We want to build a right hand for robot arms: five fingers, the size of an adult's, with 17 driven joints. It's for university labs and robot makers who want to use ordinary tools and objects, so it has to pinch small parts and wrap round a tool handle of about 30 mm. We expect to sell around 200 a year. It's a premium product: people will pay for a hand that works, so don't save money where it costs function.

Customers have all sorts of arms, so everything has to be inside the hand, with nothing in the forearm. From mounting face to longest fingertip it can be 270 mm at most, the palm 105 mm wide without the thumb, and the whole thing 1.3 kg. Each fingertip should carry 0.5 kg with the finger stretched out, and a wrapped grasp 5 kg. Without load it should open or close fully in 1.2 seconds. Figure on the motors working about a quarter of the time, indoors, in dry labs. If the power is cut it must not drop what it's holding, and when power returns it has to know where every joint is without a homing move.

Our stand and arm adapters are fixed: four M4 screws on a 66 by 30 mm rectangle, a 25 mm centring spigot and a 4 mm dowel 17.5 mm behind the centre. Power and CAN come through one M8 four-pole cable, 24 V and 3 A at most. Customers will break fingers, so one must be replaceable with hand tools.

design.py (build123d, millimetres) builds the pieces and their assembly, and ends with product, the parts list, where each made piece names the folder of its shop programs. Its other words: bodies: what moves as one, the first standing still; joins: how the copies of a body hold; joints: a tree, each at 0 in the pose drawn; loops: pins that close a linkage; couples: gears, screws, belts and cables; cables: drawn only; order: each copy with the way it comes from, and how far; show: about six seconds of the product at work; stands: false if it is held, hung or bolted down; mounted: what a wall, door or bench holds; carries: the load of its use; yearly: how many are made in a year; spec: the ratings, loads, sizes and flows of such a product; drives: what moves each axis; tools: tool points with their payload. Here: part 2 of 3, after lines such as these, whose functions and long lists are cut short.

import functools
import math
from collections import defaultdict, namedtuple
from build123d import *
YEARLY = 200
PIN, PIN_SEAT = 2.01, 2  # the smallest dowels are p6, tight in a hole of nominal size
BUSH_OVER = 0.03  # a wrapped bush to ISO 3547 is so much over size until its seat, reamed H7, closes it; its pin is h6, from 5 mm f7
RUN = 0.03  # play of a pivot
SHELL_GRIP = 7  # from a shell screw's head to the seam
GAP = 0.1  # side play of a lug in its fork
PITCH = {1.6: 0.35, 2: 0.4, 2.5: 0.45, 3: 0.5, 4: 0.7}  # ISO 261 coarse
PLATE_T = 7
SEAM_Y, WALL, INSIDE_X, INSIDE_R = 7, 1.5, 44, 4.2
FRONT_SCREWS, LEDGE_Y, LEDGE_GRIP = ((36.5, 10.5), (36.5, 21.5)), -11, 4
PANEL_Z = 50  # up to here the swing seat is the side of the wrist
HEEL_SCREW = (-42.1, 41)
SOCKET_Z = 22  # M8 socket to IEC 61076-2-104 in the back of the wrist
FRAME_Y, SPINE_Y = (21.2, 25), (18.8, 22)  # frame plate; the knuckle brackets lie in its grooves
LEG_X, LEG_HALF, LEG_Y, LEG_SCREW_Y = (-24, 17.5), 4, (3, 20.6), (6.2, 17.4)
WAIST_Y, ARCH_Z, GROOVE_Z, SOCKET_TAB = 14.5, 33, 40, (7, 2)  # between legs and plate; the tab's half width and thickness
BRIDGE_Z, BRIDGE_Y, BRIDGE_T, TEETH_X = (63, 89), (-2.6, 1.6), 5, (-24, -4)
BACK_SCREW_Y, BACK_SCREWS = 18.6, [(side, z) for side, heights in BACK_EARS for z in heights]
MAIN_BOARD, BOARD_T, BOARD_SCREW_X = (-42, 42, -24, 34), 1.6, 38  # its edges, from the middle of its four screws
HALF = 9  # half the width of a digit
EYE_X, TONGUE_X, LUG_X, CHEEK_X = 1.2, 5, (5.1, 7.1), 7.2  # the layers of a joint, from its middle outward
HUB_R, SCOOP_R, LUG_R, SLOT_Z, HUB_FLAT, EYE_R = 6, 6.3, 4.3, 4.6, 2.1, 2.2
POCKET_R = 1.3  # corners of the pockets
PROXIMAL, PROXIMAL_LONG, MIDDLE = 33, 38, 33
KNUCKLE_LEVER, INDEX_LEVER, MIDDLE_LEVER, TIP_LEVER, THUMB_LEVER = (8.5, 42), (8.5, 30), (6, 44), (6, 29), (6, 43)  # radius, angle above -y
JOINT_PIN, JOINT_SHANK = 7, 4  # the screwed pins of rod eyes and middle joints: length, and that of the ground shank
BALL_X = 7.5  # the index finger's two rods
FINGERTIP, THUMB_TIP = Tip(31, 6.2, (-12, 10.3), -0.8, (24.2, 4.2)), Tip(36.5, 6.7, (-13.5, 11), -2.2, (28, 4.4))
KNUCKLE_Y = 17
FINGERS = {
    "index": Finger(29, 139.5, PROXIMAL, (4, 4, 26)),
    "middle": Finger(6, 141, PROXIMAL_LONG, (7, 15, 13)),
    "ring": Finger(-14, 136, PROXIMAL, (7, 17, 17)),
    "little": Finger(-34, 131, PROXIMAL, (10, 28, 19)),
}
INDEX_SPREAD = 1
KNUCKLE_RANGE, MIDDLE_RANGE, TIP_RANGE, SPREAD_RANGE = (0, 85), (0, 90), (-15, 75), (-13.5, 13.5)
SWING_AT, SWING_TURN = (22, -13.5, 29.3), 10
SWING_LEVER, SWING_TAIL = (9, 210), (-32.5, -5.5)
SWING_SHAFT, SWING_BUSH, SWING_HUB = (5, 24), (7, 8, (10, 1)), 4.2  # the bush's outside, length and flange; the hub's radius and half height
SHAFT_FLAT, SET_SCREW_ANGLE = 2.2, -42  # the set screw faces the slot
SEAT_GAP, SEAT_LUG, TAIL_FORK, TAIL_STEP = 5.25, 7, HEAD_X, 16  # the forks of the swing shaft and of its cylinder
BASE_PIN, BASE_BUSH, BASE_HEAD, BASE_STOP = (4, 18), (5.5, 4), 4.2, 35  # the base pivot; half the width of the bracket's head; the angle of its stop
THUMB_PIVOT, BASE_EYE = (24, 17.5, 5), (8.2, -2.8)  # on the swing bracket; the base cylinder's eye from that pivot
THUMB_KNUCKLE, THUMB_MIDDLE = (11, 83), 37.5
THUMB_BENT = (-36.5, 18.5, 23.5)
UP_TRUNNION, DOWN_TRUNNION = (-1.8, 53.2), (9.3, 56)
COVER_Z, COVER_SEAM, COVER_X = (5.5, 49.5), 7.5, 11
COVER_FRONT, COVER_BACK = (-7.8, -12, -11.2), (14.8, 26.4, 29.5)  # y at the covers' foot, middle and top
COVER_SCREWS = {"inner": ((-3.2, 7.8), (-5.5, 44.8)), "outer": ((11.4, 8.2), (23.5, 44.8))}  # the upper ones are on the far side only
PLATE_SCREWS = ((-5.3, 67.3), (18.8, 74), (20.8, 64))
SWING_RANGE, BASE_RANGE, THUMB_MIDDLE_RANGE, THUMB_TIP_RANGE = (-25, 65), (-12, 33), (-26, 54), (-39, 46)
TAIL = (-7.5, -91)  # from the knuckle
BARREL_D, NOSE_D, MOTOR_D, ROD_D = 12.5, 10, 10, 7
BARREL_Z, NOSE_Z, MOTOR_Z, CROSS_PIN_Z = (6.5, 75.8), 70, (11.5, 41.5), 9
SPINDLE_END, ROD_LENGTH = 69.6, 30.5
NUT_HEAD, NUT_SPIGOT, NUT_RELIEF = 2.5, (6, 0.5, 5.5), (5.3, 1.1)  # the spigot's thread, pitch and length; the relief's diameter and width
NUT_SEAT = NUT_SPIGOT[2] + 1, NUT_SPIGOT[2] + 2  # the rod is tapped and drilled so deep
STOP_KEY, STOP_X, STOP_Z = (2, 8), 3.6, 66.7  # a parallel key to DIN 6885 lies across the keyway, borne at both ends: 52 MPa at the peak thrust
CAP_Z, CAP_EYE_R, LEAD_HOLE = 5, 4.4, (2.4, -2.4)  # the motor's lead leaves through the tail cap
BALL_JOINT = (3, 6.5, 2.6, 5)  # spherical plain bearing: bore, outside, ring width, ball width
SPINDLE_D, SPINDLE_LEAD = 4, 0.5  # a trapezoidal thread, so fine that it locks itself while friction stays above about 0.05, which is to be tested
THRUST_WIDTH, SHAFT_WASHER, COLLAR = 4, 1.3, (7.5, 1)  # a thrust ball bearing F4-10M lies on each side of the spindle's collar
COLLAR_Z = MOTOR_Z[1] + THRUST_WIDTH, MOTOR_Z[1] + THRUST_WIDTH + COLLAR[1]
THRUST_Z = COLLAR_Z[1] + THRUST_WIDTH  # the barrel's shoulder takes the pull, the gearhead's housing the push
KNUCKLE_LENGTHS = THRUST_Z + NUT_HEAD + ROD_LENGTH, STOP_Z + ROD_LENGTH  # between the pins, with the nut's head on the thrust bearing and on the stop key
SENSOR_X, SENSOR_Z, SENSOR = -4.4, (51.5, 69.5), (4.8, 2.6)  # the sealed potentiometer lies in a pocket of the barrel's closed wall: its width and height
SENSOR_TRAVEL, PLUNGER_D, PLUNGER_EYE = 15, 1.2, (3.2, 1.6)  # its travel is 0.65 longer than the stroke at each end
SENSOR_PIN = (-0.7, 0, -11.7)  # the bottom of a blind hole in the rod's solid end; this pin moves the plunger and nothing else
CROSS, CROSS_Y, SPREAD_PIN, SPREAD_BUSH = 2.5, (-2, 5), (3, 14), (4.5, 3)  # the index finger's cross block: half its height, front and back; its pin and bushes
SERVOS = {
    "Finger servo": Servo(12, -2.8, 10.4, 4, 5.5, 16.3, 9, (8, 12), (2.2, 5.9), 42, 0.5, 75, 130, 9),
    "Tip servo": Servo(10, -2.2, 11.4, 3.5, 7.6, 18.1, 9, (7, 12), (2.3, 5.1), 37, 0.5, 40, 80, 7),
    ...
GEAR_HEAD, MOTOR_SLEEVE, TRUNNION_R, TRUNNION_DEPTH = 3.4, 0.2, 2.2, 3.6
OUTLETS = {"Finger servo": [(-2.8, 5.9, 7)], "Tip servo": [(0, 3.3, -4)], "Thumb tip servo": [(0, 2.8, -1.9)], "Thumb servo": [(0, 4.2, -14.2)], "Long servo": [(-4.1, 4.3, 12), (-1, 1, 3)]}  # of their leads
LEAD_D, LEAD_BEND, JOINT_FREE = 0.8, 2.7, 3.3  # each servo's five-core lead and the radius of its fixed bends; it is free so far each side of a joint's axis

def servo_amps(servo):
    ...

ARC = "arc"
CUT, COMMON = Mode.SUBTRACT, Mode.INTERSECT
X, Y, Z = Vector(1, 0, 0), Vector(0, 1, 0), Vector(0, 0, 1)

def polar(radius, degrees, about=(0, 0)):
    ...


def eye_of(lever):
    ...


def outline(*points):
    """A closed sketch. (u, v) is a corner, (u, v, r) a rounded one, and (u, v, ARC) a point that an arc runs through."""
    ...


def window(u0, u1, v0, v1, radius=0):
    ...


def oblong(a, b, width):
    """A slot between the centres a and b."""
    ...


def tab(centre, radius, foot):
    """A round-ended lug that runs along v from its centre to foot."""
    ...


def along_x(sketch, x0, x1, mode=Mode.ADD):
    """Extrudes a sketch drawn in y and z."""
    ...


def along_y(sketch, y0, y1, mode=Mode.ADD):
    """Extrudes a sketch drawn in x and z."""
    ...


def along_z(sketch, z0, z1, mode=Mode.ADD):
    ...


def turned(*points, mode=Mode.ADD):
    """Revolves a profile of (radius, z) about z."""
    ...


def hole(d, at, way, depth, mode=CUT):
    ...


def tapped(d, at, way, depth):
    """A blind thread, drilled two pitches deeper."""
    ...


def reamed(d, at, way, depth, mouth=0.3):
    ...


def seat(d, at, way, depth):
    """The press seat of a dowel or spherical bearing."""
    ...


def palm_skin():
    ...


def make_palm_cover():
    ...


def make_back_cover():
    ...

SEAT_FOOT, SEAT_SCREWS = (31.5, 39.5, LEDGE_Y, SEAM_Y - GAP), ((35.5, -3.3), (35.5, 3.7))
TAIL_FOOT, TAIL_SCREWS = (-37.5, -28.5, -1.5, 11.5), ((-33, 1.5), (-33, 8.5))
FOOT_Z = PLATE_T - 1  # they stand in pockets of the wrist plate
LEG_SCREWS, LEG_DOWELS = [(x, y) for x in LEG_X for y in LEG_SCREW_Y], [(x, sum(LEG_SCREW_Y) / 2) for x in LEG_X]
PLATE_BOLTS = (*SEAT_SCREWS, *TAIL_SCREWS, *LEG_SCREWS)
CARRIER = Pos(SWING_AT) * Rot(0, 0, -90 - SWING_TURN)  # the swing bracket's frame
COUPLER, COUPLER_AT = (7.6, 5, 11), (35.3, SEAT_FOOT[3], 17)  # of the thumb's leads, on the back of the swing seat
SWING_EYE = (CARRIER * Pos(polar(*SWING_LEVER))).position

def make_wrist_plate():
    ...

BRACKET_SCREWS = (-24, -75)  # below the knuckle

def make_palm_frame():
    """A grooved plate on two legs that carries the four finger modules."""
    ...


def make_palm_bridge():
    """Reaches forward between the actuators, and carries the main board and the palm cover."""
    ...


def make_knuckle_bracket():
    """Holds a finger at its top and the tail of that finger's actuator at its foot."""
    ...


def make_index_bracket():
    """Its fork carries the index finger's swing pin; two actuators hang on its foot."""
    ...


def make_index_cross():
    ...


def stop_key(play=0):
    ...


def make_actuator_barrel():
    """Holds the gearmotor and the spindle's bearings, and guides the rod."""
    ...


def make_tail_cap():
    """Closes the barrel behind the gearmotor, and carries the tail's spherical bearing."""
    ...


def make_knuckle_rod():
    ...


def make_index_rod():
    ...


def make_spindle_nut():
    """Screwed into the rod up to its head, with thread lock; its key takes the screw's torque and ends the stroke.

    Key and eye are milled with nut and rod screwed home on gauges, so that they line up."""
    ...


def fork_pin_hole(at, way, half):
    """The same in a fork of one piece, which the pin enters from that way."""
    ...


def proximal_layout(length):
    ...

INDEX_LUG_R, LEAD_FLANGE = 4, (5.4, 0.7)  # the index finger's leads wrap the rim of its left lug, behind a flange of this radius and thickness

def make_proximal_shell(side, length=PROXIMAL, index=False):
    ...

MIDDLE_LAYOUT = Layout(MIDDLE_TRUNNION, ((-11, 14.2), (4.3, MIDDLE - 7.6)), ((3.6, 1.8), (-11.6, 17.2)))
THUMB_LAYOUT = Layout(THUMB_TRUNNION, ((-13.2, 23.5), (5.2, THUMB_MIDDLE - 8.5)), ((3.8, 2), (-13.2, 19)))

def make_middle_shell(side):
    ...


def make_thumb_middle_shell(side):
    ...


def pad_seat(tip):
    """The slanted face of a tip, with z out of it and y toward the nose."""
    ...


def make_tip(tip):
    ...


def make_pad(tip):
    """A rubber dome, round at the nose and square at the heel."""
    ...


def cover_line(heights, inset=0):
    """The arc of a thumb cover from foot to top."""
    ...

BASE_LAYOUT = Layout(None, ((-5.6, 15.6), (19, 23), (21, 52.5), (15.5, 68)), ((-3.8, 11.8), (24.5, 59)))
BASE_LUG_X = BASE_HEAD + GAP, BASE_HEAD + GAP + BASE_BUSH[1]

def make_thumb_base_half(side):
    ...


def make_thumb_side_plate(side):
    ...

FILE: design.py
def make_thumb_cover(which):
    heights, way, edge = {"inner": (COVER_FRONT, 1, 4.5), "outer": (COVER_BACK, -1, 2.5)}[which]
    foot, top = COVER_Z
    seam = COVER_SEAM - way * GAP
    with BuildPart() as room:
        along_x(outline(*cover_line(heights, way * 1.2), (seam + way, top), (seam + way, foot)), -HALF - 0.12, HALF + 0.12)
        fillet(room.edges().filter_by(GeomType.CIRCLE), 3.1)
    with BuildPart() as cover:
        along_x(outline(*cover_line(heights), (seam, top), (seam, foot)), -COVER_X, COVER_X)
        fillet(cover.edges().filter_by(GeomType.CIRCLE), edge)
        shoulder = (COVER_X + GAP, 0), (COVER_X + GAP, top - 5.5), (COVER_X - 0.3, top - 2.6, ARC), (HALF + 0.6, top - GAP)  # rounds over up to the head
        along_y(outline(*shoulder, *((-x, *rest) for x, *rest in reversed(shoulder))), -20, 40, COMMON)
        add(room.part, mode=CUT)
        for (y, z), sides in zip(COVER_SCREWS[which], ((-1, 1), (-1,))):
            for side in sides:
                hole(1.8, (side * 8, y, z), side * X, 4)
                hole(2.7, (side * (HALF + 1), y, z), side * X, 2)
    return cover.part


def make_swing_bracket():
    """The cranked arm that carries the thumb out through the slot."""
    x, y, z = THUMB_PIVOT
    eye, lever = (y + BASE_EYE[0], z + BASE_EYE[1]), polar(*SWING_LEVER)
    stop = [(y + u, z + COVER_Z[0] + u * math.tan(math.radians(THUMB_BENT[0] + BASE_STOP))) for u in (-3.2, -5.8)]
    with BuildPart() as bracket:
        along_x(outline((8.5, -2.5), (16, -2.5), polar(2.3, -75, eye), (*polar(2.3, 0, eye), ARC), polar(2.3, 62, eye), polar(3.6, 62, (y, z)), (*polar(3.6, 76, (y, z)), ARC), (y, z + 3.6),
                        (stop[0][0], z + 3.6), *stop, (stop[1][0], z), (8.5, z)), x - BASE_HEAD, x + BASE_HEAD)  # the thumb base's foot stops on the horn
        along_x(window(0, y, z + 3.6, 15), x - EYE_X, x + EYE_X, CUT)  # the leads
        along_z(oblong((0, 0), (x, 11.5), 5.5), -2.5, 2.5)
        along_z(Rot(0, 0, SET_SCREW_ANGLE) * outline((5.4, -2), (5.4, 2), polar(SWING_HUB, 63), (-SWING_HUB, 0, ARC), polar(SWING_HUB, -63)), -SWING_HUB, SWING_HUB)
        along_z(oblong((0, 0), lever, 4.8), -3.8, 3.8)
        along_z(Rot(0, 0, SWING_LEVER[1]) * window(SWING_HUB + GAP, 13, -4, 4), -EYE_X, EYE_X, CUT)
        along_x(window(y + 4.2, 35, -10, 15), x - EYE_X, x + EYE_X, CUT)
        reamed(SWING_SHAFT[0] + 0.01, (0, 0, -SWING_HUB), Z, 2 * SWING_HUB)
        hole(3, (0, 0, 0), Vector(polar(1, SET_SCREW_ANGLE)), 6)
        fork_pin_hole((*lever, 0), -Z, 3.8)
        seat(BASE_PIN[0], (x + BASE_HEAD, y, z), -X, 2 * BASE_HEAD)
        fork_pin_hole((x, *eye), X, BASE_HEAD)
    return bracket.part


def make_swing_seat():
    """The side of the wrist by the thumb."""
    x, y, z = SWING_AT
    x0, x1, y0, y1 = SEAT_FOOT
    top = z + SEAT_GAP + SEAT_LUG
    with BuildPart() as fork:
        add(palm_skin())
        along_y(outline((x0, PLATE_T + 0.3), (50, PLATE_T + 0.3), (50, PANEL_Z), (INSIDE_X - 0.5, PANEL_Z), (INSIDE_X - 0.5, top), (x0, top)), y0, y1, COMMON)
        along_z(window(x0, x1, y0, y1, 1.7), FOOT_Z, PLATE_T + 0.3)
        for low in (z + SEAT_GAP, z - SEAT_GAP - SEAT_LUG):
            along_z(outline((x0 + 2, y0), (x0 - 2.5, y0, 5.2), polar(5.2, -28, (x, y)), (x - 5.2, y, ARC), polar(5.2, 135, (x, y)), (x0, 3, 5.2), (x0, y1), (x0 + 2, y1)), low, low + SEAT_LUG)
        hole(SWING_BUSH[0], (x, y, 0), Z, top)
        for at in SEAT_SCREWS:
            tapped(3, (*at, FOOT_Z), Z, 6.2)
        for x, z in FRONT_SCREWS:
            tapped(1.6, (x, y0, z), Y, 4.6)
    return fork.part


def make_tail_seat():
    """A fork in which the swing cylinder rocks."""
    z = SWING_AT[2]
    x0, x1, y0, y1 = TAIL_FOOT
    with BuildPart() as fork:
        along_z(window(x0, x1, y0, y1, 1.7), FOOT_Z, TAIL_STEP)
        along_z(window(x0, x1, y0, y0 + 5, 1.7), TAIL_STEP, z + TAIL_FORK)
        for side in (-1, 1):
            along_z(outline((x0, y0 + 2), polar(3.6, 190, SWING_TAIL), (*polar(3.6, -90, SWING_TAIL), ARC), polar(3.6, -5, SWING_TAIL), (x1, y0 + 2)), z + side * LUG_X[0], z + side * TAIL_FORK)
        hole(3 + RUN, (*SWING_TAIL, 0), Z, 50)
        for at in TAIL_SCREWS:
            tapped(3, (*at, FOOT_Z), Z, 6.2)
    return fork.part


# ======== Board ========

BOARD_HOLES = [(side * BOARD_SCREW_X, z - sum(BRIDGE_Z) / 2) for side in (-1, 1) for z in BRIDGE_Z]


def make_main_board():
    with BuildPart() as board:
        along_z(window(*MAIN_BOARD), 0, BOARD_T)
        for x, y in BOARD_HOLES:
            hole(2.2, (x, y, 0), Z, BOARD_T)
    return board.part


# ======== Bought parts ========


def rod_tail(servo):
    """Where the rod ends when it is drawn in."""
    return servo.body - GEAR_HEAD - servo.stroke


def make_servo_case(servo):
    radius, end, head = servo.d / 2, servo.body, servo.body - GEAR_HEAD
    motor_d, motor_length = servo.motor
    nose = (radius, end - 0.4), (radius - 0.4, end), (radius - 1.3, end), (radius - 1.3, end + 1.2), (3.2, end + 1.2), (3.2, end + 2.6), (0, end + 2.6)
    with BuildPart() as case:
        if servo.beside:
            x, y = servo.beside
            turned((0, servo.tail), (radius - 2, servo.tail), (radius - 1, servo.tail + 1), (radius - 1, head), (radius, head), *nose)
            hole(motor_d + 2 * MOTOR_SLEEVE, (x, y, head), -Z, motor_length, Mode.ADD)
            along_z(oblong((x - 1.5, y), (x, y), motor_d + 2 * MOTOR_SLEEVE), head, end - 0.4)
        else:
            turned((0, servo.tail), (radius - 1, servo.tail), (radius, servo.tail + 1), *nose)
            if servo.tail + motor_length > rod_tail(servo):  # the motor lies behind the trunnions
                foot = -TRUNNION_R - motor_length
                turned((0, foot), (motor_d / 2 - 0.6, foot), (motor_d / 2, foot + 0.6), (motor_d / 2, servo.tail), (0, servo.tail))
        along_x(tab((0, 0), TRUNNION_R - GAP, max(servo.tail, 2) + 1), -TONGUE_X, TONGUE_X)
        for side in (-1, 1):
            hole(2, (side * TONGUE_X, 0, 0), -side * X, TRUNNION_DEPTH)
        hole(servo.rod + 2 * RUN, (0, 0, max(rod_tail(servo) - GAP, 2)), Z, end + 1)
        if rod_tail(servo) < 0:
            along_x(window(-servo.rod / 2 - RUN, servo.rod / 2 + RUN, rod_tail(servo) - GAP, 2), -EYE_X, EYE_X, CUT)
    return case.part


def make_servo_rod(servo):
    with BuildPart() as rod:
        hole(servo.rod, (0, 0, -servo.neck), -Z, servo.shortest - rod_tail(servo) - servo.neck, Mode.ADD)
        for side in (-1, 1) if rod_tail(servo) < 0 else ():
            along_x(window(-3, 3, -30, 2.5 - servo.shortest), side * (EYE_X - RUN), side * 3, CUT)
        along_x(outline((-1.3, -servo.neck), (-1.3, -1.8), (0, EYE_R, ARC), (1.3, -1.8), (1.3, -servo.neck)), GAP - EYE_X, EYE_X - GAP)
        hole(2 + RUN, (-2, 0, 0), X, 4)
    return rod.part


def make_gearmotor():
    foot, top = MOTOR_Z
    with BuildPart() as motor:
        turned((0, foot), (MOTOR_D / 2, foot), (MOTOR_D / 2, top - 0.4), (MOTOR_D / 2 - 0.4, top), (0, top))
        hole(2.06, (0, 0, top), -Z, 4.05)
    return motor.part


def flatted(radius):
    """The section of the gearhead's shaft."""
    return outline(polar(radius, 53), (-radius, 0, ARC), polar(radius, -53))


def make_motor_shaft():
    top = MOTOR_Z[1]
    with BuildPart() as shaft:
        hole(2, (0, 0, top), -Z, 4, Mode.ADD)
        along_z(flatted(1), top, top + 4.5)
    return shaft.part


def make_motor_spindle():
    """It slides on the flat of the gearhead's shaft, which so takes torque and no thrust."""
    foot, radius, collar = MOTOR_Z[1] + 0.4, SPINDLE_D / 2, COLLAR[0] / 2
    with BuildPart() as spindle:
        turned((0, foot), (radius - 0.3, foot), (radius, foot + 0.3), (radius, COLLAR_Z[0]), (collar, COLLAR_Z[0]), (collar, COLLAR_Z[1]), (radius, COLLAR_Z[1]), (radius, SPINDLE_END - 0.4), (radius - 0.4, SPINDLE_END), (0, SPINDLE_END))
        along_z(flatted(1.02), foot, foot + 4.6, CUT)
    return spindle.part


PLUNGER_X = SENSOR_X - SENSOR[1] / 2


def make_sensor_case():
    """Shut all round, with a lip seal on its plunger."""
    (width, height), (foot, top) = SENSOR, SENSOR_Z
    with BuildPart() as case:
        along_x(window(-width / 2, width / 2, foot, top, POCKET_R), SENSOR_X - height, SENSOR_X)
        hole(PLUNGER_D + 2 * RUN, (PLUNGER_X, 0, top), -Z, top - foot - 0.6)
    return case.part


def make_sensor_wiper():
    eye, thickness = PLUNGER_EYE
    with BuildPart() as wiper:
        hole(PLUNGER_D, (PLUNGER_X, 0, 0), -Z, SENSOR_TRAVEL + 4, Mode.ADD)
        hole(eye, (PLUNGER_X - thickness / 2, 0, 0), X, thickness, Mode.ADD)
        hole(PIN - RUN, (0, 0, 0), -X, NOSE_D)
    return wiper.part


def make_stop_key():
    with BuildPart() as key:
        along_x(stop_key(), 0, STOP_KEY[0])
    return key.part


def make_coupler():
    with BuildPart() as coupler:
        Box(*COUPLER, align=(Align.CENTER, Align.MIN, Align.MIN))
    return coupler.part


def make_ring(bore, outside, width, flange=None):
    """A bush or a bearing's ring; a flange (diameter, width) lies at z = 0."""
    with BuildPart() as ring:
        hole(outside, (0, 0, 0), Z, width, Mode.ADD)
        if flange:
            hole(flange[0], (0, 0, 0), Z, flange[1], Mode.ADD)
        hole(bore, (0, 0, 0), Z, width)
    return ring.part


def make_bush(pin, outside, *lengths):
    return make_ring(pin + RUN, outside + BUSH_OVER, *lengths)


def make_ball_joint_ring():
    _, outside, width, _ = BALL_JOINT
    with BuildPart() as ring:
        Cylinder(outside / 2, width)
        Sphere(2.72, mode=CUT)
    return ring.part


def make_ball_joint_ball():
    bore, _, _, width = BALL_JOINT
    with BuildPart() as ball:
        turned((bore / 2, -width / 2), (1.9, -width / 2), polar(2.7, -45), (2.7, 0, ARC), polar(2.7, 45), (1.9, width / 2), (bore / 2, width / 2))
    return ball.part


def make_dowel(d, length):
    with BuildPart() as pin:
        hole(d, (0, 0, 0), Z, length, Mode.ADD)
        chamfer(pin.edges().filter_by(GeomType.CIRCLE), d / 10)
    return pin.part


def make_swing_shaft():
    """A pull dowel, a slip fit: with the set screw loose, a screw in its lower end draws it out through the wrist plate."""
    d, length = SWING_SHAFT
    with BuildPart() as shaft:
        add(make_dowel(d, length))
        along_x(window(-d, d, length / 2 - 2, length / 2 + 2), SHAFT_FLAT, d, CUT)
        hole(3, (0, 0, 0), Z, 5)
    return shaft.part


def make_screw(d, length, head, key=None):
    """A screw from its head's profile; key is the hexagon socket's size and depth, and without it the recess is a cross."""
    top = head[-1][1]
    with BuildPart() as screw:
        turned((0, -length), (0.38 * d, -length), (d / 2, 0.12 * d - length), *head, (0, top))
        with BuildSketch(Plane.XY.offset(top)):
            if key:
                RegularPolygon(key[0] / 2, 6, major_radius=False)
            else:
                Rectangle(0.85 * d, 0.22 * d)
                Rectangle(0.22 * d, 0.85 * d)
        extrude(amount=-(key[1] if key else 0.45), mode=CUT)
    return screw.part


def make_cap_screw(d, length):
    radius, key = {1.6: (1.5, 1.5), 2: (1.9, 1.5), 3: (2.75, 2.5)}[d]
    return make_screw(d, length, ((d / 2, 0), (radius, 0), (radius, 0.9 * d), (radius - 0.08 * d, d)), (key, 0.55 * d))


def make_micro_screw(length):
    return make_screw(1.6, length, ((0.8, 0), (1.2, 0), (1.2, 0.35), (1, 0.5)))


def make_socket():
    with BuildPart() as socket:
        turned((0, -9), (4, -9), (4, 0), (5, 0), (5, 2), (4, 2), (4, 9), (2.8, 9), (2.8, 3), (0, 3))
        for x, y in ((-1.7, -0.5), (1.7, -0.5), (-1.1, 1.4), (1.1, 1.4)):
            hole(1, (x, y, 3), Z, 5, Mode.ADD)
    return socket.part


def make_socket_nut():
    with BuildPart() as nut:
        with BuildSketch():
            RegularPolygon(5, 6, major_radius=False)
            Circle(4, mode=CUT)
        extrude(amount=2)
    return nut.part


# ======== Putting it together: places, bodies, joints and the order of assembly ========

PLACES, BODIES = defaultdict(list), defaultdict(list, palm=[])
JOINS, JOINTS, LOOPS, COUPLES, DRIVES, CABLES, TOOLS, ORDER = ([] for _ in range(8))
HOME = Location()
Link = namedtuple("Link", "body frame")
HAND = Link("palm", HOME)


def point(frame, *at):
    return (frame * Pos(*at)).position


def heading(frame, way):
    return point(frame, *way) - frame.position


def facing(at, way):
    return Location(Plane(at, z_dir=way))


def place(piece, link, where=HOME):
    """Adds a copy of a piece to a link, and gives its name."""
    PLACES[piece].append(link.frame * where)
    BODIES[link.body].append(name := f"{piece}-{len(PLACES[piece])}")
    return name


def put(steps, names, link=HAND, way=None, travel=20):
    steps.append({"put": names, **({"from": heading(link.frame, way), "travel": travel} if way else {})})


def start(piece, link, where=HOME):
    """The first piece of a group: its name and the group's steps."""
    name = place(piece, link, where)
    return name, [{"put": [name]}]


def fit(steps, piece, link, where, way, travel=20, **joins):
    name = place(piece, link, where)
    put(steps, [name], link, way, travel)
    JOINS.extend([name, other, how] for how, others in joins.items() for other in others)
    return name


def fit_group(steps, name, inner, link=HAND, way=None, travel=30):
    steps.append({"group": name, "steps": inner})
    put(steps, ["@" + name], link, way, travel)


def screw_in(steps, piece, link, at, way, travel=15):
    """A screw whose head bears at that point and faces that way."""
    return fit(steps, piece, link, facing(at, way), way, travel)


def press_in(steps, piece, link, at, way, *seats):
    """A pin or bush whose leading end stops at that point, and that comes from that way."""
    return fit(steps, piece, link, facing(at, way), way, 4 if "bush" in piece else 18, press=seats)


def bearing(steps, kind, outer, inner, where, housing, *path):
    """A bearing pressed into its housing, with its way out."""
    rings = [place(f"{kind} outer ring", outer, where), place(f"{kind} inner ring", Link(inner.body, outer.frame), where)]
    steps.append({"put": rings, "path": [heading(outer.frame, move) for move in path]})
    JOINS.append([rings[0], housing, "press"])


def thrust_bearing(steps, case, spindle, z, way):
    """The bearing that lies on that face of a spindle's collar."""
    put(steps, [place("Spindle bearing outer ring", case, facing(Z * z + way * THRUST_WIDTH, -way)), place("Spindle bearing inner ring", spindle, facing(Z * z, way))], case, -Z, 50)


def hinge(name, parent, child, limits, drawn=0, way=X):
    JOINTS.append({"name": name, "type": "hinge", "on": parent.body, "moves": child.body, "at": child.frame.position, "axis": heading(child.frame, way), "range": [v - drawn for v in limits]})


def drive(joint, by, rated, peak, speed, **more):
    DRIVES.append({"joint": joint, "by": by, "rated": rated, "peak": peak, "speed": speed, **more})


def rounded(*runs, radius=LEAD_BEND):
    """Points and headings along runs of (link, corner, corner, ...), with an arc at each corner; from run to run a lead lies free."""
    through = []
    for link, *corners in runs:
        corners = [point(link.frame, *at) for at in corners]
        ways = [(b - a).normalized() for a, b in zip(corners, corners[1:])]
        stations = [(corners[0], ways[0])]
        for corner, before, after in zip(corners[1:], ways, ways[1:]):
            half = math.radians(before.get_angle(after)) / 2
            reach, crown = radius * math.tan(half), (after - before).normalized() * radius * (1 / math.cos(half) - 1)
            stations += [(corner - before * reach, before), (corner + crown, (before + after).normalized()), (corner + after * reach, after)]
        through += [[link.body, at, way] for at, way in (*stations, (corners[-1], ways[-1]))]
    return through


def strand(bundle, across, u, v):
    """One lead of a bundle."""
    for body, at, way in bundle:
        across = (across - way * across.dot(way)).normalized()
        yield [body, at + across * u + across.cross(way) * v, way]


def lead(*through, d=LEAD_D):
    CABLES.append({"d": d, "finish": "black plastic", "through": list(through)})


def passing(link, at, way=-Z):
    return [link.body, point(link.frame, *at), heading(link.frame, Vector(way).normalized())]


def outlet(kind, joint):
    """Where its lead leaves the servo of that kind that was placed last."""
    return passing(Link(f"{joint} case", PLACES[f"{kind} case"][-1]), *OUTLETS[kind])

def servo_cylinder(kind, joint, parent, child, tail, eye, axis):
    """Case and rod of the servo cylinder that moves a joint."""
    along = (eye - tail).normalized()
    case, rod = (Link(f"{joint} {part}", Location(Plane(at, x_dir=axis, z_dir=along))) for part, at in (("case", tail), ("rod", eye)))
    shortest = SERVOS[kind].shortest - (eye - tail).length
    JOINTS.append({"name": f"{joint} rock", "type": "hinge", "on": parent.body, "moves": case.body, "at": tail, "axis": axis})
    JOINTS.append({"name": f"{joint} stroke", "type": "slide", "on": case.body, "moves": rod.body, "at": tail + along * SERVOS[kind].body, "axis": along, "range": [shortest, shortest + SERVOS[kind].stroke]})
    LOOPS.append({"between": [rod.body, child.body], "at": eye, "axis": axis})
    return [place(f"{kind} case", case), place(f"{kind} rod", rod)]


def bending_servo(kind, joint, parent, child, trunnion, eye):
    return servo_cylinder(kind, joint, parent, child, point(parent.frame, 0, *trunnion), point(child.frame, 0, *eye), heading(parent.frame, X))


def knuckle_actuator(name, knuckle, proximal, x):
    """Builds the actuator that stands x beside a knuckle's middle; gives its steps and its motor."""
    tail, eye = point(knuckle.frame, x, *TAIL), point(proximal.frame, x, *eye_of(INDEX_LEVER if x else KNUCKLE_LEVER))
    along = (eye - tail).normalized()
    frame = Location(Plane(tail, x_dir=Y.cross(along), z_dir=along))
    case, spindle, rod = Link(f"{name} barrel", frame), Link(f"{name} spindle", frame), Link(f"{name} rod", frame * Pos(0, 0, (eye - tail).length))
    across = facing((0, 0, 0), X)
    side = -1 if x < 0 else 1  # the index finger's two sensors face each other, clear of the middle finger
    turn = Rot(0, 0, 90 - 90 * side)
    barrel, steps = start("Actuator barrel", case, turn)
    thrust_bearing(steps, case, spindle, COLLAR_Z[1], Z)
    screw = fit(steps, "Motor spindle", spindle, HOME, -Z, 70)
    thrust_bearing(steps, case, spindle, COLLAR_Z[0], -Z)
    motor = [place("Knuckle gear motor", case), place("Knuckle motor shaft", spindle)]
    put(steps, motor, case, -Z, 60)
    JOINS.append([motor[0], barrel, "glue"])  # retaining compound
    cap, cap_steps = start("Tail cap", case)
    bearing(cap_steps, "Ball joint", case, HAND, across, cap, 8 * X)
    fit(cap_steps, "Lead grommet", case, Pos(*LEAD_HOLE, CAP_Z), -Z, 10, press=[cap])
    fit_group(steps, f"{name} tail", cap_steps, case, -Z)
    press_in(steps, "Cross pin", case, (-6, 0, CROSS_PIN_Z), X, barrel)
    shank, rod_steps = start("Index rod" if x else "Knuckle rod", rod, turn)
    nut = fit(rod_steps, "Spindle nut", rod, turn * Pos(0, 0, -ROD_LENGTH), -Z)
    if x:
        bearing(rod_steps, "Ball joint", rod, proximal, across, shank, 8 * X)
    fit_group(steps, f"{name} push rod", rod_steps, case, Z)  # it is screwed onto the spindle
    fit(steps, "Stop key", case, turn * Pos(STOP_X, 0, STOP_Z), side * X, glue=[barrel])
    pin = press_in(steps, "Short dowel", rod, point(turn, *SENSOR_PIN), -side * X, shank)
    sensor = [place("Stroke sensor case", case, turn), place("Stroke sensor wiper", rod, turn * Pos(0, 0, SENSOR_PIN[2]))]
    put(steps, sensor, case, -side * X)
    JOINS.extend([[sensor[0], barrel, "glue"], [sensor[1], pin, "press"]])
    JOINTS.append({"name": f"{name} rock", "on": HAND.body, "moves": case.body, "at": tail, **({"type": "ball", "axis": along, "range": [-3, 3]} if x else {"type": "hinge", "axis": X})})
    JOINTS.append({"name": f"{name} stroke", "type": "slide", "on": case.body, "moves": rod.body, "at": tail + along * SPINDLE_END, "axis": along, "range": [length - (eye - tail).length for length in KNUCKLE_LENGTHS]})
    JOINTS.append({"name": f"{name} screw", "type": "hinge", "on": case.body, "moves": spindle.body, "at": tail + along * MOTOR_Z[1], "axis": along})
    COUPLES.append({"follows": f"{name} screw", "drive": f"{name} stroke", "ratio": -360 / SPINDLE_LEAD, "between": [screw, nut]})
    LOOPS.append({"between": [rod.body, proximal.body], "at": eye, "axis": X, **({"type": "ball"} if x else {})})
    clear, low = BARREL_D / 2 + 1, min(BOARD_FOOT - 6, tail.Z)
    beside = polar(clear, 270 - 45 * side)
    from_motor = (*LEAD_HOLE, MOTOR_Z[0]), (*LEAD_HOLE, 2.4), (LEAD_HOLE[0], -5.5, 1.6)
    from_sensor = (side * (0.55 - clear), 0, SENSOR_Z[0]), (-side * clear, 0, COLLAR_Z[0]), (*beside, MOTOR_Z[1] - 6), (*beside, 1), (beside[0] + side, -8, -0.5)
    for pole, corners in ((-1, from_motor), (1, from_sensor)):
        fixed, plug = rounded((case, *corners)), (MOTOR_PLUGS[name] + pole, PLUG_Y)
        _, end, way = fixed[-1]
        lead(*fixed, *rounded((HAND, end + 2 * way, end + 3.8 * way, (*plug, low - 1.5 * (pole > 0)), (*plug, BOARD_FOOT))))
    return steps, motor


BOARD_Z = sum(BRIDGE_Z) / 2
BOARD_FOOT, BOARD_TOP, PLUG_Y = BOARD_Z + MAIN_BOARD[2], BOARD_Z + MAIN_BOARD[3], BRIDGE_Y[0] - BOARD_T - 1.4
MOTOR_PLUGS = {"little knuckle": -36, "thumb swing": -26, "ring knuckle": -16.5, "middle knuckle": 5, "index inner": 13.9, "index outer": 37.6}  # x of the main board's lower plugs
INLET_PLUG, THUMB_PLUG = -5.5, 25.75
FINGER_PLUGS, PLUG_PAIR = {"little": -30, "ring": -10, "middle": 10, "index": 30}, 4.5  # each finger has two upper plugs, so far each side of its x


def segment(shell, link, layout, bush, lug, servos, outer=()):
    """Closes two half shells round their servos, and round the lead of the outer segments, which are built first; gives the steps."""
    right, steps = start(f"{shell} right", link)
    left, left_steps = start(f"{shell} left", link)
    for half, its_steps, side in ((right, steps, 1), (left, left_steps, -1)):
        press_in(its_steps, bush, link, (side * LUG_X[1], *lug), -side * X, half)
        if shell in ROOT_BUSHES:
            root_bush, x = ROOT_BUSHES[shell]
            press_in(its_steps, root_bush, link, (side * x, 0, 0), -side * X, half)
    for y, z in layout.dowels:
        press_in(steps, "Short dowel", link, (3, y, z), -X, right)
    for names in servos:
        put(steps, names, link, -X)
    steps.extend(outer)
    fit_group(steps, f"{link.body} left half", left_steps, link, -X)
    for y, z in layout.screws:
        screw_in(steps, "Shell screw", link, (-SHELL_GRIP, y, z), -X)
    return steps


ROOT_BUSHES = {"Index proximal shell": ("Pivot bush", LUG_X[1]), "Thumb base half": ("Base bush", BASE_LUG_X[1])}


def shoulder_screws(steps, link, y=0, z=0):
    for side in (1, -1):
        screw_in(steps, "Shoulder screw", link, (side * (HALF - 1), y, z), side * X)


def trunnions(steps, joint, link, at):
    shoulder_screws(steps, Link(f"{joint} case", link.frame), *at)


def eye_pin(steps, link, eye, way=-X):
    screw_in(steps, "Joint pin", link, Vector(eye) + way * (JOINT_SHANK - EYE_X), way, 40 if way == -Z else 15)


def outer_segments(name, middle, tip):
    """The last two segments of a finger or the thumb: gives their group, and the steps that pin it to the segment before."""
    thumb = name == "thumb"
    shell, layout, length, lever, kind = ("Thumb middle shell", THUMB_LAYOUT, THUMB_MIDDLE, THUMB_LEVER, "Thumb tip servo") if thumb else ("Finger middle shell", MIDDLE_LAYOUT, MIDDLE, MIDDLE_LEVER, "Tip servo")
    body, pad, sizes = ("Thumb tip", "Thumb pad", THUMB_TIP) if thumb else ("Fingertip", "Finger pad", FINGERTIP)
    servo = bending_servo(kind, f"{name} end joint", middle, tip, layout.trunnion, eye_of(TIP_LEVER))
    drive(f"{name} end joint", servo, *((0.25, 0.47) if thumb else (0.2, 0.37)), 86)
    middle_steps = segment(shell, middle, layout, "Pivot bush", (0, length), [servo])
    trunnions(middle_steps, f"{name} end joint", middle, layout.trunnion)
    end, tip_steps = start(body, tip)
    face = pad_seat(sizes)
    rubber = fit(tip_steps, pad, tip, Location(face), face.z_dir, glue=[end])
    TOOLS.append({"on": rubber, "at": point(tip.frame, *(face.origin + face.z_dir * (sizes.pad[1] - 0.2))), "payload_kg": 0.5})
    fit_group(middle_steps, tip.body, tip_steps, middle, Z)
    shoulder_screws(middle_steps, tip)
    eye_pin(middle_steps, tip, (0, *eye_of(TIP_LEVER)))
    steps = []
    fit_group(steps, middle.body, middle_steps, middle, Z, 20)  # its lead slides on through the segment before
    for side in (1, -1):
        screw_in(steps, "Joint pin", middle, (side * (TONGUE_X + JOINT_SHANK), 0, 0), side * X)
    eye_pin(steps, middle, (0, *eye_of(lever)))
    return steps[:1], steps[1:]


def finger_leads(name, knuckle, root, proximal, middle):
    """Both servos' leads run unbroken to their own plugs on the main board, and cross the joints on their axes.

    At the index knuckle the pins fill the axes: there they wrap the left lug, and draw on a slack loop in the palm."""
    finger = FINGERS[name]
    length, low = finger.length, proximal_layout(finger.length).trunnion[1]
    near = [outlet("Finger servo", f"{name} middle joint")]
    far = [outlet("Tip servo", f"{name} end joint"), passing(middle, (0, 0, JOINT_FREE))]
    past_head = (0, 0, length - JOINT_FREE), (0, 0.3, length - 6.6), (-4.4, 1, low + 11.1)
    for side, first, above, (u, v) in ((1, near, ((-2.9, 1.2, low + 3.6),), (-2.9, 1.2)), (-1, far, past_head, (-4.4, 0.9))):
        s = side * (LEAD_D + GAP) / 2
        x, y, z = FINGER_PLUGS[name] + side * PLUG_PAIR - finger.x, PLUG_Y - KNUCKLE_Y, BOARD_TOP - finger.z
        if name == "index":
            lug, rim, gap, level, bottom = s - sum(LUG_X) / 2, INDEX_LUG_R + LEAD_D / 2 + GAP, -16.6 - s, -16.7, -37.5 - s
            crossing = *rounded((proximal, *above, (u, v, low + 2), (lug, rim, 7.5), (lug, rim, 0.3))), *rounded((root, (lug, rim, -0.3), (lug, rim, -3.5)))
            palm = (lug, 2.9, -14), (lug, 2.9, bottom), (gap, 2.9, bottom), (gap, -1, level)
        else:
            gap, level, aside = -8.6 - s, z + 4.3, low - 7.8
            crossing = rounded((proximal, *above, (u, v, low - 1.5), (u, 0.3 + s, aside - u - 0.5), (-0.5, s, aside), (-0.5, s, JOINT_FREE - 0.3)))
            palm = (-0.5, s, -JOINT_FREE), (-0.5, 0.3 + s, -18), (gap, 0.7 * s - 2.8, -18)
        lead(*first, *crossing, *rounded((knuckle, *palm, (gap, y - s, level), (x, y - s, level), (x, y, z))))


def finger_module(name, finger):
    """A finger on its bracket, with the actuators of its knuckle."""
    index = name == "index"
    first, second, third = finger.bent
    knuckle = Link(HAND.body, Pos(finger.x, KNUCKLE_Y, finger.z))
    root = Link("index cross", knuckle.frame * Rot(0, INDEX_SPREAD, 0)) if index else knuckle
    proximal = Link(f"{name} proximal", root.frame * Rot(first, 0, 0))
    middle = Link(f"{name} middle", proximal.frame * Pos(0, 0, finger.length) * Rot(second, 0, 0))
    tip = Link(f"{name} tip", middle.frame * Pos(0, 0, MIDDLE) * Rot(third, 0, 0))
    if index:
        hinge("index spread", HAND, root, SPREAD_RANGE, INDEX_SPREAD, Y)
    hinge(f"{name} knuckle", root, proximal, KNUCKLE_RANGE, first)
    hinge(f"{name} middle joint", proximal, middle, MIDDLE_RANGE, second)
    hinge(f"{name} end joint", middle, tip, TIP_RANGE, third)

    layout = proximal_layout(finger.length)
    servo = bending_servo("Finger servo", f"{name} middle joint", proximal, middle, layout.trunnion, eye_of(MIDDLE_LEVER))
    drive(f"{name} middle joint", servo, 0.38, 0.75, 76)
    shell = "Index proximal shell" if index else "Long proximal shell" if finger.length == PROXIMAL_LONG else "Finger proximal shell"
    outer, pinning = outer_segments(name, middle, tip)
    digit = segment(shell, proximal, layout, "Small bush", (0, finger.length), [servo], outer)
    trunnions(digit, f"{name} middle joint", proximal, layout.trunnion)
    digit += pinning

    bracket, steps = start("Index bracket" if index else "Knuckle bracket", knuckle)
    if index:
        for y, side in zip(CROSS_Y, (-1, 1)):
            press_in(steps, "Spread bush", knuckle, (0, y + side * GAP, 0), side * Y, bracket)
        cross = fit(steps, "Index cross", root, HOME, Z)
        press_in(steps, "Spread pin", root, (0, (sum(CROSS_Y) + SPREAD_PIN[1]) / 2, 0), -Y, cross)
        fit_group(steps, f"{name} finger", digit, knuckle, Z)
        shoulder_screws(steps, root)
        for side, word, joint, other in ((-1, "inner", "index knuckle", "index spread"), (1, "outer", "index spread", "index knuckle")):
            actuator, motor = knuckle_actuator(f"index {word}", knuckle, proximal, side * BALL_X)
            drive(joint, motor, 0.9, 1.8, 72, **{"with": other})
            fit_group(steps, f"index {word} actuator", actuator, knuckle, side * X)
            screw_in(steps, "Rod end screw", proximal, (side * (TONGUE_X + BALL_JOINT[3]), *eye_of(INDEX_LEVER)), side * X)
            screw_in(steps, "Rod end screw", knuckle, (side * (TONGUE_X + BALL_JOINT[3]), *TAIL), side * X)
    else:
        for side in (1, -1):
            press_in(steps, "Pivot bush", knuckle, (side * LUG_X[0], 0, 0), side * X, bracket)
        actuator, motor = knuckle_actuator(f"{name} knuckle", knuckle, proximal, 0)
        drive(f"{name} knuckle", motor, 0.72, 1.2, 72)
        fit_group(steps, f"{name} actuator", actuator, knuckle, -Y)
        press_in(steps, "Thick dowel", knuckle, (5, *TAIL), -X, bracket)
        fit_group(steps, f"{name} finger", digit, knuckle, Z)
        shoulder_screws(steps, proximal)
        eye_pin(steps, proximal, (0, *eye_of(KNUCKLE_LEVER)))
    finger_leads(name, knuckle, root, proximal, middle)
    fit_group(ORDER, f"{name} module", steps, HAND, Z, 105)  # down its groove
    for z in BRACKET_SCREWS:
        screw_in(ORDER, "Bracket screw", HAND, (finger.x, FRAME_Y[1], finger.z + z), Y)


SWING = Link("thumb swing", CARRIER)


def thumb_leads(base, middle):
    """The three servos' leads meet in a slack bow inside the base, and end in one plug at the coupler.

    They drop beside the swing axis into a slack loop on the wrist plate, so that the swing hardly changes their length."""
    x, y, z = COUPLER_AT[0], COUPLER_AT[1] + COUPLER[1] / 2, COUPLER_AT[2]
    (arm, _, pivot), (knuckle_y, knuckle_z), floor, apart = THUMB_PIVOT, THUMB_KNUCKLE, PLATE_T + 1.5, 0.6 * LEAD_D
    bundle = rounded((base, (0, -0.8, 31), (0, -3.2, 23.5), (0, 0.4, 15), (0, 0.4, 6.8), (0, -1, 5.4)),
                     (SWING, (arm, 13, pivot + 4.6), (arm, 7.2, pivot + 4.6), (16.2, 7.8, 3.35), (10.5, 1.4, 3.45), (6.9, -1.3, 3.2), (5.4, -3.8, -4.2)),
                     (HAND, (14.6, -17.7, 14), (14.6, -17.7, floor), (8, -10, floor), (13, -1, floor), (25, 1, floor), (27, y, floor), (x, y, floor), (x, y, z)), radius=LEAD_BEND + apart)
    past_servo = rounded((base, (0, knuckle_y, knuckle_z - JOINT_FREE), (0, knuckle_y - 0.8, 76.4), (4.4, 8.4, 70), (4.4, 4.8, 56), (4.4, 2.4, 45), (4.4, 2.2, 41)))
    branches = ([outlet("Thumb tip servo", "thumb end joint"), passing(middle, (0, 0, JOINT_FREE)), *past_servo], [outlet("Thumb servo", "thumb middle joint")],
                [outlet("Long servo", "thumb base joint"), passing(base, (-4.2, 2.9, 39), (1, -1.6, -3))])
    for branch, angle in zip(branches, (30, -90, 150)):
        lead(*branch, *strand(bundle, heading(base.frame, X), *polar(apart, angle)))
    lead(*rounded((HAND, (x, y, z + COUPLER[2]), (x, y, 34), (THUMB_PLUG + 2, 7, 41.5), (THUMB_PLUG, PLUG_Y, 44), (THUMB_PLUG, PLUG_Y, BOARD_FOOT)), radius=4.6), d=1.5)


def thumb_module():
    """The thumb on its swing bracket; gives the steps."""
    first, second, third = THUMB_BENT
    head = Link(SWING.body, CARRIER * Pos(THUMB_PIVOT))
    base = Link("thumb base", head.frame * Rot(first, 0, 0))
    middle = Link("thumb middle", base.frame * Pos(0, *THUMB_KNUCKLE) * Rot(second, 0, 0))
    tip = Link("thumb tip", middle.frame * Pos(0, 0, THUMB_MIDDLE) * Rot(third, 0, 0))
    hinge("thumb swing", HAND, SWING, SWING_RANGE, way=-Z)
    hinge("thumb base joint", SWING, base, BASE_RANGE)
    hinge("thumb middle joint", base, middle, THUMB_MIDDLE_RANGE)
    hinge("thumb end joint", middle, tip, THUMB_TIP_RANGE)
    down = bending_servo("Long servo", "thumb base joint", base, head, DOWN_TRUNNION, BASE_EYE)
    up = bending_servo("Thumb servo", "thumb middle joint", base, middle, UP_TRUNNION, eye_of(THUMB_LEVER))
    drive("thumb base joint", down, 1.1, 2.1, 80)
    drive("thumb middle joint", up, 0.5, 1, 120)
    outer, pinning = outer_segments("thumb", middle, tip)
    thumb = segment("Thumb base half", base, BASE_LAYOUT, "Small bush", THUMB_KNUCKLE, [down, up], outer)
    for side, word in ((1, "right"), (-1, "left")):
        fit(thumb, f"Thumb side plate {word}", base, HOME, side * X)
        for y, z in PLATE_SCREWS:
            screw_in(thumb, "Cover screw", base, (side * (LUG_X[1] + 1), y, z), side * X)
    trunnions(thumb, "thumb base joint", base, DOWN_TRUNNION)
    trunnions(thumb, "thumb middle joint", base, UP_TRUNNION)
    thumb += pinning
    for which, way in (("inner", -Y), ("outer", Y)):
        fit(thumb, f"Thumb {which} cover", base, HOME, way, 30)
        for (y, z), sides in zip(COVER_SCREWS[which], ((-1, 1), (-1,))):
            for side in sides:
                screw_in(thumb, "Cover screw", base, (side * (HALF + 1), y, z), side * X)
    bracket, steps = start("Swing bracket", SWING)
    fit_group(steps, "thumb digit", thumb, base, Z)
    press_in(steps, "Base pin", head, (-BASE_PIN[1] / 2, 0, 0), X, bracket)
    eye_pin(steps, head, (0, *BASE_EYE), X)
    thumb_leads(base, middle)
    return steps


def build_hand():
    plate, first = start("Wrist plate", HAND)
    ORDER.extend(first)
    for x, y in LEG_DOWELS:
        press_in(ORDER, "Thick dowel", HAND, (x, y, 1), Z, plate)
    _, steps = start("Palm frame", HAND)
    fit(steps, "Wrist socket", HAND, facing((0, LEG_Y[1], SOCKET_Z), Y), Y)
    fit(steps, "Socket nut", HAND, facing((0, LEG_Y[1] - SOCKET_TAB[1], SOCKET_Z), -Y), -Y)
    fit_group(ORDER, "frame", steps, HAND, Z)
    fork, steps = start("Swing seat", HAND)
    x, y, z = SWING_AT
    # The bushes are drawn in from between the lugs, so that their flanges bear the thumb's thrust.
    for side in (1, -1):
        bush = place("Swing bush", HAND, facing((x, y, z + side * (SEAT_GAP + SEAT_LUG - SWING_BUSH[1])), side * Z))
        steps.append({"put": [bush], "path": [-side * (SEAT_LUG + 0.5) * Z, -15 * X]})
        JOINS.append([bush, fork, "press"])
    fit(steps, "Thumb coupler", HAND, Pos(COUPLER_AT), Y, glue=[fork])
    fit_group(ORDER, "swing seat", steps, HAND, Z, 5)
    thumb = thumb_module()
    servo = servo_cylinder("Long servo", "thumb swing", HAND, SWING, Vector(*SWING_TAIL, z), SWING_EYE, -Z)
    drive("thumb swing", servo, 1, 1.9, 78)
    _, steps = start("Tail seat", HAND)
    put(steps, servo, HAND, X)
    shoulder_screws(steps, Link("thumb swing case", PLACES["Long servo case"][-1]))
    fit_group(ORDER, "swing drive", steps, HAND, Z, 5)
    for at in PLATE_BOLTS:
        screw_in(ORDER, "Plate screw", HAND, (*at, 3.4), -Z)
    for height in BRIDGE_Z:
        fit(ORDER, "Palm bridge", HAND, Pos(0, 0, height), -Y, 30)
        for tooth in TEETH_X:
            screw_in(ORDER, "Bridge screw", HAND, (tooth, FRAME_Y[1], height), Y)
    fit(ORDER, "Main board", HAND, Location(Plane((0, BRIDGE_Y[0], BOARD_Z), x_dir=X, z_dir=-Y)), -Y)
    for u, v in BOARD_HOLES:
        screw_in(ORDER, "Board screw", HAND, (u, BRIDGE_Y[0] - BOARD_T, BOARD_Z + v), -Y)
    for name, finger in FINGERS.items():
        finger_module(name, finger)
    # Every lead is plugged into the main board while it still lies open; the thumb's leads are coupled from behind, before the back cover goes on.
    # The thumb, and then the palm cover, come off again with hand tools: a set screw, the shaft and one screwed pin.
    fit(ORDER, "Palm cover", HAND, HOME, -Y, 50)
    for u, v in FRONT_SCREWS:
        screw_in(ORDER, "Wrist screw", HAND, (u, LEDGE_Y - LEDGE_GRIP, v), -Y)
    for side in (-1, 1):
        for height in BRIDGE_Z:
            screw_in(ORDER, "Cover screw", HAND, (side * (INSIDE_X + 1), sum(BRIDGE_Y) / 2, height), side * X)
    fit_group(ORDER, "thumb module", thumb, HAND, -Y, 40)
    fit(ORDER, "Swing shaft", SWING, Pos(0, 0, -SWING_SHAFT[1] / 2) * Rot(0, 0, SET_SCREW_ANGLE), -Z, 45)
    screw_in(ORDER, "Set screw", SWING, (*polar(SHAFT_FLAT + 3, SET_SCREW_ANGLE), 0), Vector(polar(1, SET_SCREW_ANGLE)), 20)
    eye_pin(ORDER, SWING, (*polar(*SWING_LEVER), 0), -Z)
    fit(ORDER, "Back cover", HAND, HOME, Y, 40)
    screw_in(ORDER, "Shell screw", HAND, (HEEL_SCREW[0], SEAM_Y - SHELL_GRIP, HEEL_SCREW[1]), -Y, 32)
    for side, height in BACK_SCREWS:
        screw_in(ORDER, "Cover screw", HAND, (side * (INSIDE_X + 1), BACK_SCREW_Y, height), side * X)
    lead(*rounded((HAND, (0, LEG_Y[1] - 9, SOCKET_Z), (0, 3.4, SOCKET_Z), (-2, 3, 36), (INLET_PLUG, PLUG_Y - 0.6, 44), (INLET_PLUG, PLUG_Y - 0.6, BOARD_FOOT)), radius=8), d=2.6)
    swing_x = MOTOR_PLUGS["thumb swing"]
    lead(outlet("Long servo", "thumb swing"), *rounded((HAND, (-16, 0.4, 35), (-13, 1.4, 36), (-13, -3, 44), (swing_x, PLUG_Y - 1.5, 42), (swing_x, PLUG_Y, BOARD_FOOT))))


build_hand()

if __name__ == "__main__":

    def copies(piece, shape):
        return [where * shape for where in PLACES[piece]]

    assembly = Compound(children=[
        *copies("Wrist plate", make_wrist_plate()),  # Wrist plate
        *copies("Palm cover", make_palm_cover()),  # Palm cover
        *copies("Back cover", make_back_cover()),  # Back cover
        *copies("Palm frame", make_palm_frame()),  # Palm frame
        *copies("Palm bridge", make_palm_bridge()),  # Palm bridge
        *copies("Knuckle bracket", make_knuckle_bracket()),  # Knuckle bracket
        *copies("Index bracket", make_index_bracket()),  # Index bracket
        *copies("Index cross", make_index_cross()),  # Index cross
        *copies("Actuator barrel", make_actuator_barrel()),  # Actuator barrel
        *copies("Tail cap", make_tail_cap()),  # Tail cap
        *copies("Knuckle rod", make_knuckle_rod()),  # Knuckle rod
        *copies("Index rod", make_index_rod()),  # Index rod
        *copies("Spindle nut", make_spindle_nut()),  # Spindle nut
        *copies("Finger proximal shell right", make_proximal_shell(1)),  # Finger proximal shell right
        *copies("Finger proximal shell left", make_proximal_shell(-1)),  # Finger proximal shell left
        *copies("Long proximal shell right", make_proximal_shell(1, PROXIMAL_LONG)),  # Long proximal shell right
        *copies("Long proximal shell left", make_proximal_shell(-1, PROXIMAL_LONG)),  # Long proximal shell left
        *copies("Index proximal shell right", make_proximal_shell(1, index=True)),  # Index proximal shell right
        *copies("Index proximal shell left", make_proximal_shell(-1, index=True)),  # Index proximal shell left
        *copies("Finger middle shell right", make_middle_shell(1)),  # Finger middle shell right
        *copies("Finger middle shell left", make_middle_shell(-1)),  # Finger middle shell left
        *copies("Fingertip", make_tip(FINGERTIP)),  # Fingertip
        *copies("Finger pad", make_pad(FINGERTIP)),  # Finger pad
        *copies("Swing seat", make_swing_seat()),  # Swing seat
        *copies("Tail seat", make_tail_seat()),  # Tail seat
        *copies("Swing bracket", make_swing_bracket()),  # Swing bracket
        *copies("Thumb base half right", make_thumb_base_half(1)),  # Thumb base half right
        *copies("Thumb base half left", make_thumb_base_half(-1)),  # Thumb base half left
        *copies("Thumb side plate right", make_thumb_side_plate(1)),  # Thumb side plate right
        *copies("Thumb side plate left", make_thumb_side_plate(-1)),  # Thumb side plate left
        *copies("Thumb inner cover", make_thumb_cover("inner")),  # Thumb inner cover
        *copies("Thumb outer cover", make_thumb_cover("outer")),  # Thumb outer cover
        *copies("Thumb middle shell right", make_thumb_middle_shell(1)),  # Thumb middle shell right
        *copies("Thumb middle shell left", make_thumb_middle_shell(-1)),  # Thumb middle shell left
        *copies("Thumb tip", make_tip(THUMB_TIP)),  # Thumb tip
        *copies("Thumb pad", make_pad(THUMB_TIP)),  # Thumb pad
        *copies("Main board", make_main_board()),  # Main board
        *copies("Knuckle gear motor", make_gearmotor()),  # Knuckle gear motor
        *copies("Knuckle motor shaft", make_motor_shaft()),  # Knuckle motor shaft
        *copies("Motor spindle", make_motor_spindle()),  # Motor spindle
        *copies("Stroke sensor case", make_sensor_case()),  # Stroke sensor case
        *copies("Stroke sensor wiper", make_sensor_wiper()),  # Stroke sensor wiper
        *copies("Finger servo case", make_servo_case(SERVOS["Finger servo"])),  # Finger servo case
        *copies("Finger servo rod", make_servo_rod(SERVOS["Finger servo"])),  # Finger servo rod
        *copies("Tip servo case", make_servo_case(SERVOS["Tip servo"])),  # Tip servo case
        *copies("Tip servo rod", make_servo_rod(SERVOS["Tip servo"])),  # Tip servo rod
        *copies("Thumb tip servo case", make_servo_case(SERVOS["Thumb tip servo"])),  # Thumb tip servo case
        *copies("Thumb tip servo rod", make_servo_rod(SERVOS["Thumb tip servo"])),  # Thumb tip servo rod
        *copies("Thumb servo case", make_servo_case(SERVOS["Thumb servo"])),  # Thumb servo case
        *copies("Thumb servo rod", make_servo_rod(SERVOS["Thumb servo"])),  # Thumb servo rod
        *copies("Long servo case", make_servo_case(SERVOS["Long servo"])),  # Long servo case
        *copies("Long servo rod", make_servo_rod(SERVOS["Long servo"])),  # Long servo rod
        *copies("Spindle bearing outer ring", make_ring(SPINDLE_D + 0.2, MOTOR_D, THRUST_WIDTH - SHAFT_WASHER - RUN)),  # Spindle bearing outer ring
        *copies("Spindle bearing inner ring", make_ring(SPINDLE_D, MOTOR_D - 0.2, SHAFT_WASHER)),  # Spindle bearing inner ring
        *copies("Ball joint outer ring", make_ball_joint_ring()),  # Ball joint outer ring
        *copies("Ball joint inner ring", make_ball_joint_ball()),  # Ball joint inner ring
        *copies("Pivot bush", make_bush(3, 4.5, 2)),  # Pivot bush
        *copies("Small bush", make_bush(2, 3.5, 2)),  # Small bush
        *copies("Spread bush", make_bush(SPREAD_PIN[0], *SPREAD_BUSH)),  # Spread bush
        *copies("Base bush", make_bush(BASE_PIN[0], *BASE_BUSH)),  # Base bush
        *copies("Swing bush", make_bush(SWING_SHAFT[0], *SWING_BUSH)),  # Swing bush
        *copies("Lead grommet", make_ring(1.4, 1.85, 6.4)),  # Lead grommet
        *copies("Stop key", make_stop_key()),  # Stop key
        *copies("Short dowel", make_dowel(PIN, 6)),  # Short dowel
        *copies("Joint pin", make_screw(2, JOINT_PIN, ((1, -0.15), (0.85, 0)), (0.9, 1))),  # Joint pin
        *copies("Spread pin", make_dowel(*SPREAD_PIN)),  # Spread pin
        *copies("Base pin", make_dowel(*BASE_PIN)),  # Base pin
        *copies("Cross pin", make_dowel(PIN, 12)),  # Cross pin
        *copies("Thick dowel", make_dowel(3, 10)),  # Thick dowel
        *copies("Swing shaft", make_swing_shaft()),  # Swing shaft
        *copies("Shoulder screw", make_screw(2, 6, ((1, -3), (1.5, -3), (1.5, 0), (2.75, 0), (2.75, 0.8), (2.55, 1)), (2, 1.4))),  # Shoulder screw
        *copies("Rod end screw", make_screw(3, 8, ((1.5, 0), (3.45, 0), (3.45, 0.35), (2.5, 1.3, ARC), (1.3, 1.9)), (2, 1.2))),  # Rod end screw
        *copies("Set screw", make_screw(3, 3, ((1.5, -0.3), (1.2, 0)), (1.5, 1.2))),  # Set screw
        *copies("Shell screw", make_micro_screw(10)),  # Shell screw
        *copies("Cover screw", make_micro_screw(4)),  # Cover screw
        *copies("Wrist screw", make_cap_screw(1.6, 8)),  # Wrist screw
        *copies("Board screw", make_cap_screw(2, 5)),  # Board screw
        *copies("Plate screw", make_cap_screw(3, 8)),  # Plate screw
        *copies("Bracket screw", make_screw(2, 6, ((1, -1.24), (2.24, 0)), (1.3, 0.8))),  # Bracket screw
        *copies("Bridge screw", make_screw(2, 8, ((1, -1.24), (2.24, 0)), (1.3, 0.8))),  # Bridge screw
        *copies("Wrist socket", make_socket()),  # Wrist socket
        *copies("Socket nut", make_socket_nut()),  # Socket nut
        *copies("Thumb coupler", make_coupler()),  # Thumb coupler
    ])


def made(material, finish, *names, **more):
    return {name: {"folder": name.lower().replace(" ", "_"), "material": material, "finish": finish, **more} for name in names}


def both(*names):
    return [f"{name} {side}" for name in names for side in ("right", "left")]


def thread(male, d, begin, end, pitch=None):
    return {"male": male, "d": d, "pitch": pitch or PITCH[d], "from": begin, "to": end}

def servo_pieces(kind, servo):
    name = (f"micro linear servo actuator {servo.d} x {servo.shortest:.0f} mm, 12 V coreless motor {servo.motor[0]} x {servo.motor[1]} {'folded back' if servo.beside else 'in line'}, {servo.ratio}:1, lead {servo.lead}, "
            f"stroke {servo.stroke} mm, {servo.peak} N peak, {servo.rated} N and {servo_amps(servo)} A rated at 25% duty, self-locking, with potentiometer")
    holes = [thread(False, 2, [side * TONGUE_X, 0, 0], [side * (TONGUE_X - TRUNNION_DEPTH), 0, 0]) for side in (-1, 1)]
    return {f"{kind} case": {"bought": name, "material": "stainless steel 304", "finish": "blackened steel", "grams": servo.grams, "threads": holes},
            f"{kind} rod": {"bought": name, "material": "stainless steel 304", "finish": "blackened steel", "grams": 1}}


def rings(kind, name, outer, inner):
    return {f"{kind} {which} ring": {"bought": name, "material": "bearing steel 100Cr6", "finish": "steel", "grams": grams} for which, grams in (("outer", outer), ("inner", inner))}


def hard_pin(name):
    return {"bought": f"hardened and ground {name}", "material": "bearing steel 100Cr6", "finish": "steel"}


def micro_screw(length):
    return {"bought": f"precision pan head screw JCIS 10-70 M1.6x{length}, cross recess, with thread lock", "material": "bolt steel 23MnB4", "finish": "blackened steel", "threads": [thread(True, 1.6, [0, 0, 0], [0, 0, -length])]}


def curl(names, knuckle, middle, end):
    """Joint values that bend these fingers to angles from straight."""
    return {f"{name} {joint}": angle - drawn for name in names for joint, angle, drawn in zip(("knuckle", "middle joint", "end joint"), (knuckle, middle, end), FINGERS[name].bent)}


def thumb_at(*angles):
    return dict(zip(("thumb swing", "thumb base joint", "thumb middle joint", "thumb end joint"), angles))


GEAR_MOTOR = "coreless DC gear motor 10 x 30 mm, 12 V 4 W, 32000 rpm, planetary gearhead 25:1, flatted shaft"
STROKE_SENSOR = f"sealed linear potentiometer with plunger, 10 kOhm, travel {SENSOR_TRAVEL} mm, IP65"

product = {
    "name": "Five-finger dexterous robot hand, 17 axes",
    "yearly": YEARLY,
    "pieces": {
        **made("aluminium 6061-T6", "aluminium", "Palm cover", "Back cover", "Thumb inner cover", "Thumb outer cover", *both("Thumb side plate")),
        **made("aluminium 7075-T6", "aluminium", "Wrist plate", "Palm frame", "Palm bridge", "Knuckle bracket", "Index bracket", "Actuator barrel", "Tail cap", "Swing seat", "Tail seat", "Fingertip", "Thumb tip",
               *both("Finger proximal shell", "Long proximal shell", "Index proximal shell", "Finger middle shell", "Thumb base half", "Thumb middle shell")),
        **made("stainless steel 303", "stainless steel", "Index cross"),
        **made("stainless steel 303", "stainless steel", "Knuckle rod", "Index rod", threads=[thread(False, NUT_SPIGOT[0], [0, 0, -ROD_LENGTH], [0, 0, NUT_SEAT[0] - ROD_LENGTH], NUT_SPIGOT[1])]),
        **made("stainless steel 420", "stainless steel", "Swing bracket"),
        **made("rubber NBR", "black rubber", "Finger pad", "Thumb pad"),
        **made("FR4", "green plastic", "Main board"),
        **made("phosphor bronze", "bronze", "Spindle nut", threads=[thread(False, SPINDLE_D, [0, 0, -NUT_HEAD], [0, 0, NUT_SPIGOT[2]], SPINDLE_LEAD),
                                                                    thread(True, NUT_SPIGOT[0], [0, 0, NUT_RELIEF[1]], [0, 0, NUT_SPIGOT[2]], NUT_SPIGOT[1])]),
        # Gear motors, lead screws, servos, potentiometers, spherical bearings, short bushes, joint pins and shoulder screws are ordered to these sizes, and are no stock items
        "Knuckle gear motor": {"bought": GEAR_MOTOR, "material": "stainless steel 304", "finish": "steel", "grams": 13},
        "Knuckle motor shaft": {"bought": GEAR_MOTOR, "material": "stainless steel 420", "finish": "steel", "grams": 0.2},
        "Motor spindle": {"bought": "rolled lead screw Tr4x0.5 with ground collar, hardened, with MoS2 grease", "material": "stainless steel 420", "finish": "steel", "threads": [thread(True, SPINDLE_D, [0, 0, THRUST_Z - 1], [0, 0, SPINDLE_END], SPINDLE_LEAD)]},
        "Stroke sensor case": {"bought": STROKE_SENSOR, "material": "PBT-GF30", "finish": "black plastic", "grams": 0.3},
        "Stroke sensor wiper": {"bought": STROKE_SENSOR, "material": "acetal (POM)", "finish": "black plastic", "grams": 0.03},
        **{name: piece for kind, servo in SERVOS.items() for name, piece in servo_pieces(kind, servo).items()},
        **rings("Spindle bearing", "thrust ball bearing F4-10M 4x10x4", 0.9, 0.6),
        **rings("Ball joint", "spherical plain bearing 3x6.5x5", 0.3, 0.4),
        **{f"{name} bush": {"bought": f"PTFE-lined wrapped bronze bush {size}", "material": "phosphor bronze", "finish": "bronze"}
           for name, size in (("Pivot", "3x4.5x2"), ("Small", "2x3.5x2"), ("Spread", "3x4.5x3"), ("Base", "4x5.5x4"), ("Swing", "5x7x8 with flange"))},
        "Lead grommet": {"bought": "silicone cable grommet sleeve 1.4x1.85x6.4", "material": "silicone", "finish": "black rubber"},
        **{name: hard_pin(f"dowel pin {size}") for name, size in (("Short dowel", "2x6 p6"), ("Cross pin", "2x12 p6"), ("Thick dowel", "3x10 m6"), ("Spread pin", "3x14 h6"), ("Base pin", "4x18 h6"))},
        "Stop key": {"bought": "parallel key DIN 6885 A 2x2x8", "material": "stainless steel 304", "finish": "steel"},
        "Swing shaft": hard_pin("pull dowel 5x24 f7, tapped M3, with a flat"),
        "Joint pin": {"bought": "headless screw M2x7 with a ground shank 2 h6, hardened, hexagon socket, with thread lock", "material": "alloy steel 42CrMo4", "finish": "steel", "threads": [thread(True, 2, [0, 0, -JOINT_SHANK], [0, 0, -JOINT_PIN])]},
        "Shoulder screw": {"bought": "low-head shoulder screw 3x3, M2, hexagon socket, with thread lock", "material": "alloy steel 42CrMo4", "finish": "blackened steel", "threads": [thread(True, 2, [0, 0, -3], [0, 0, -6])]},
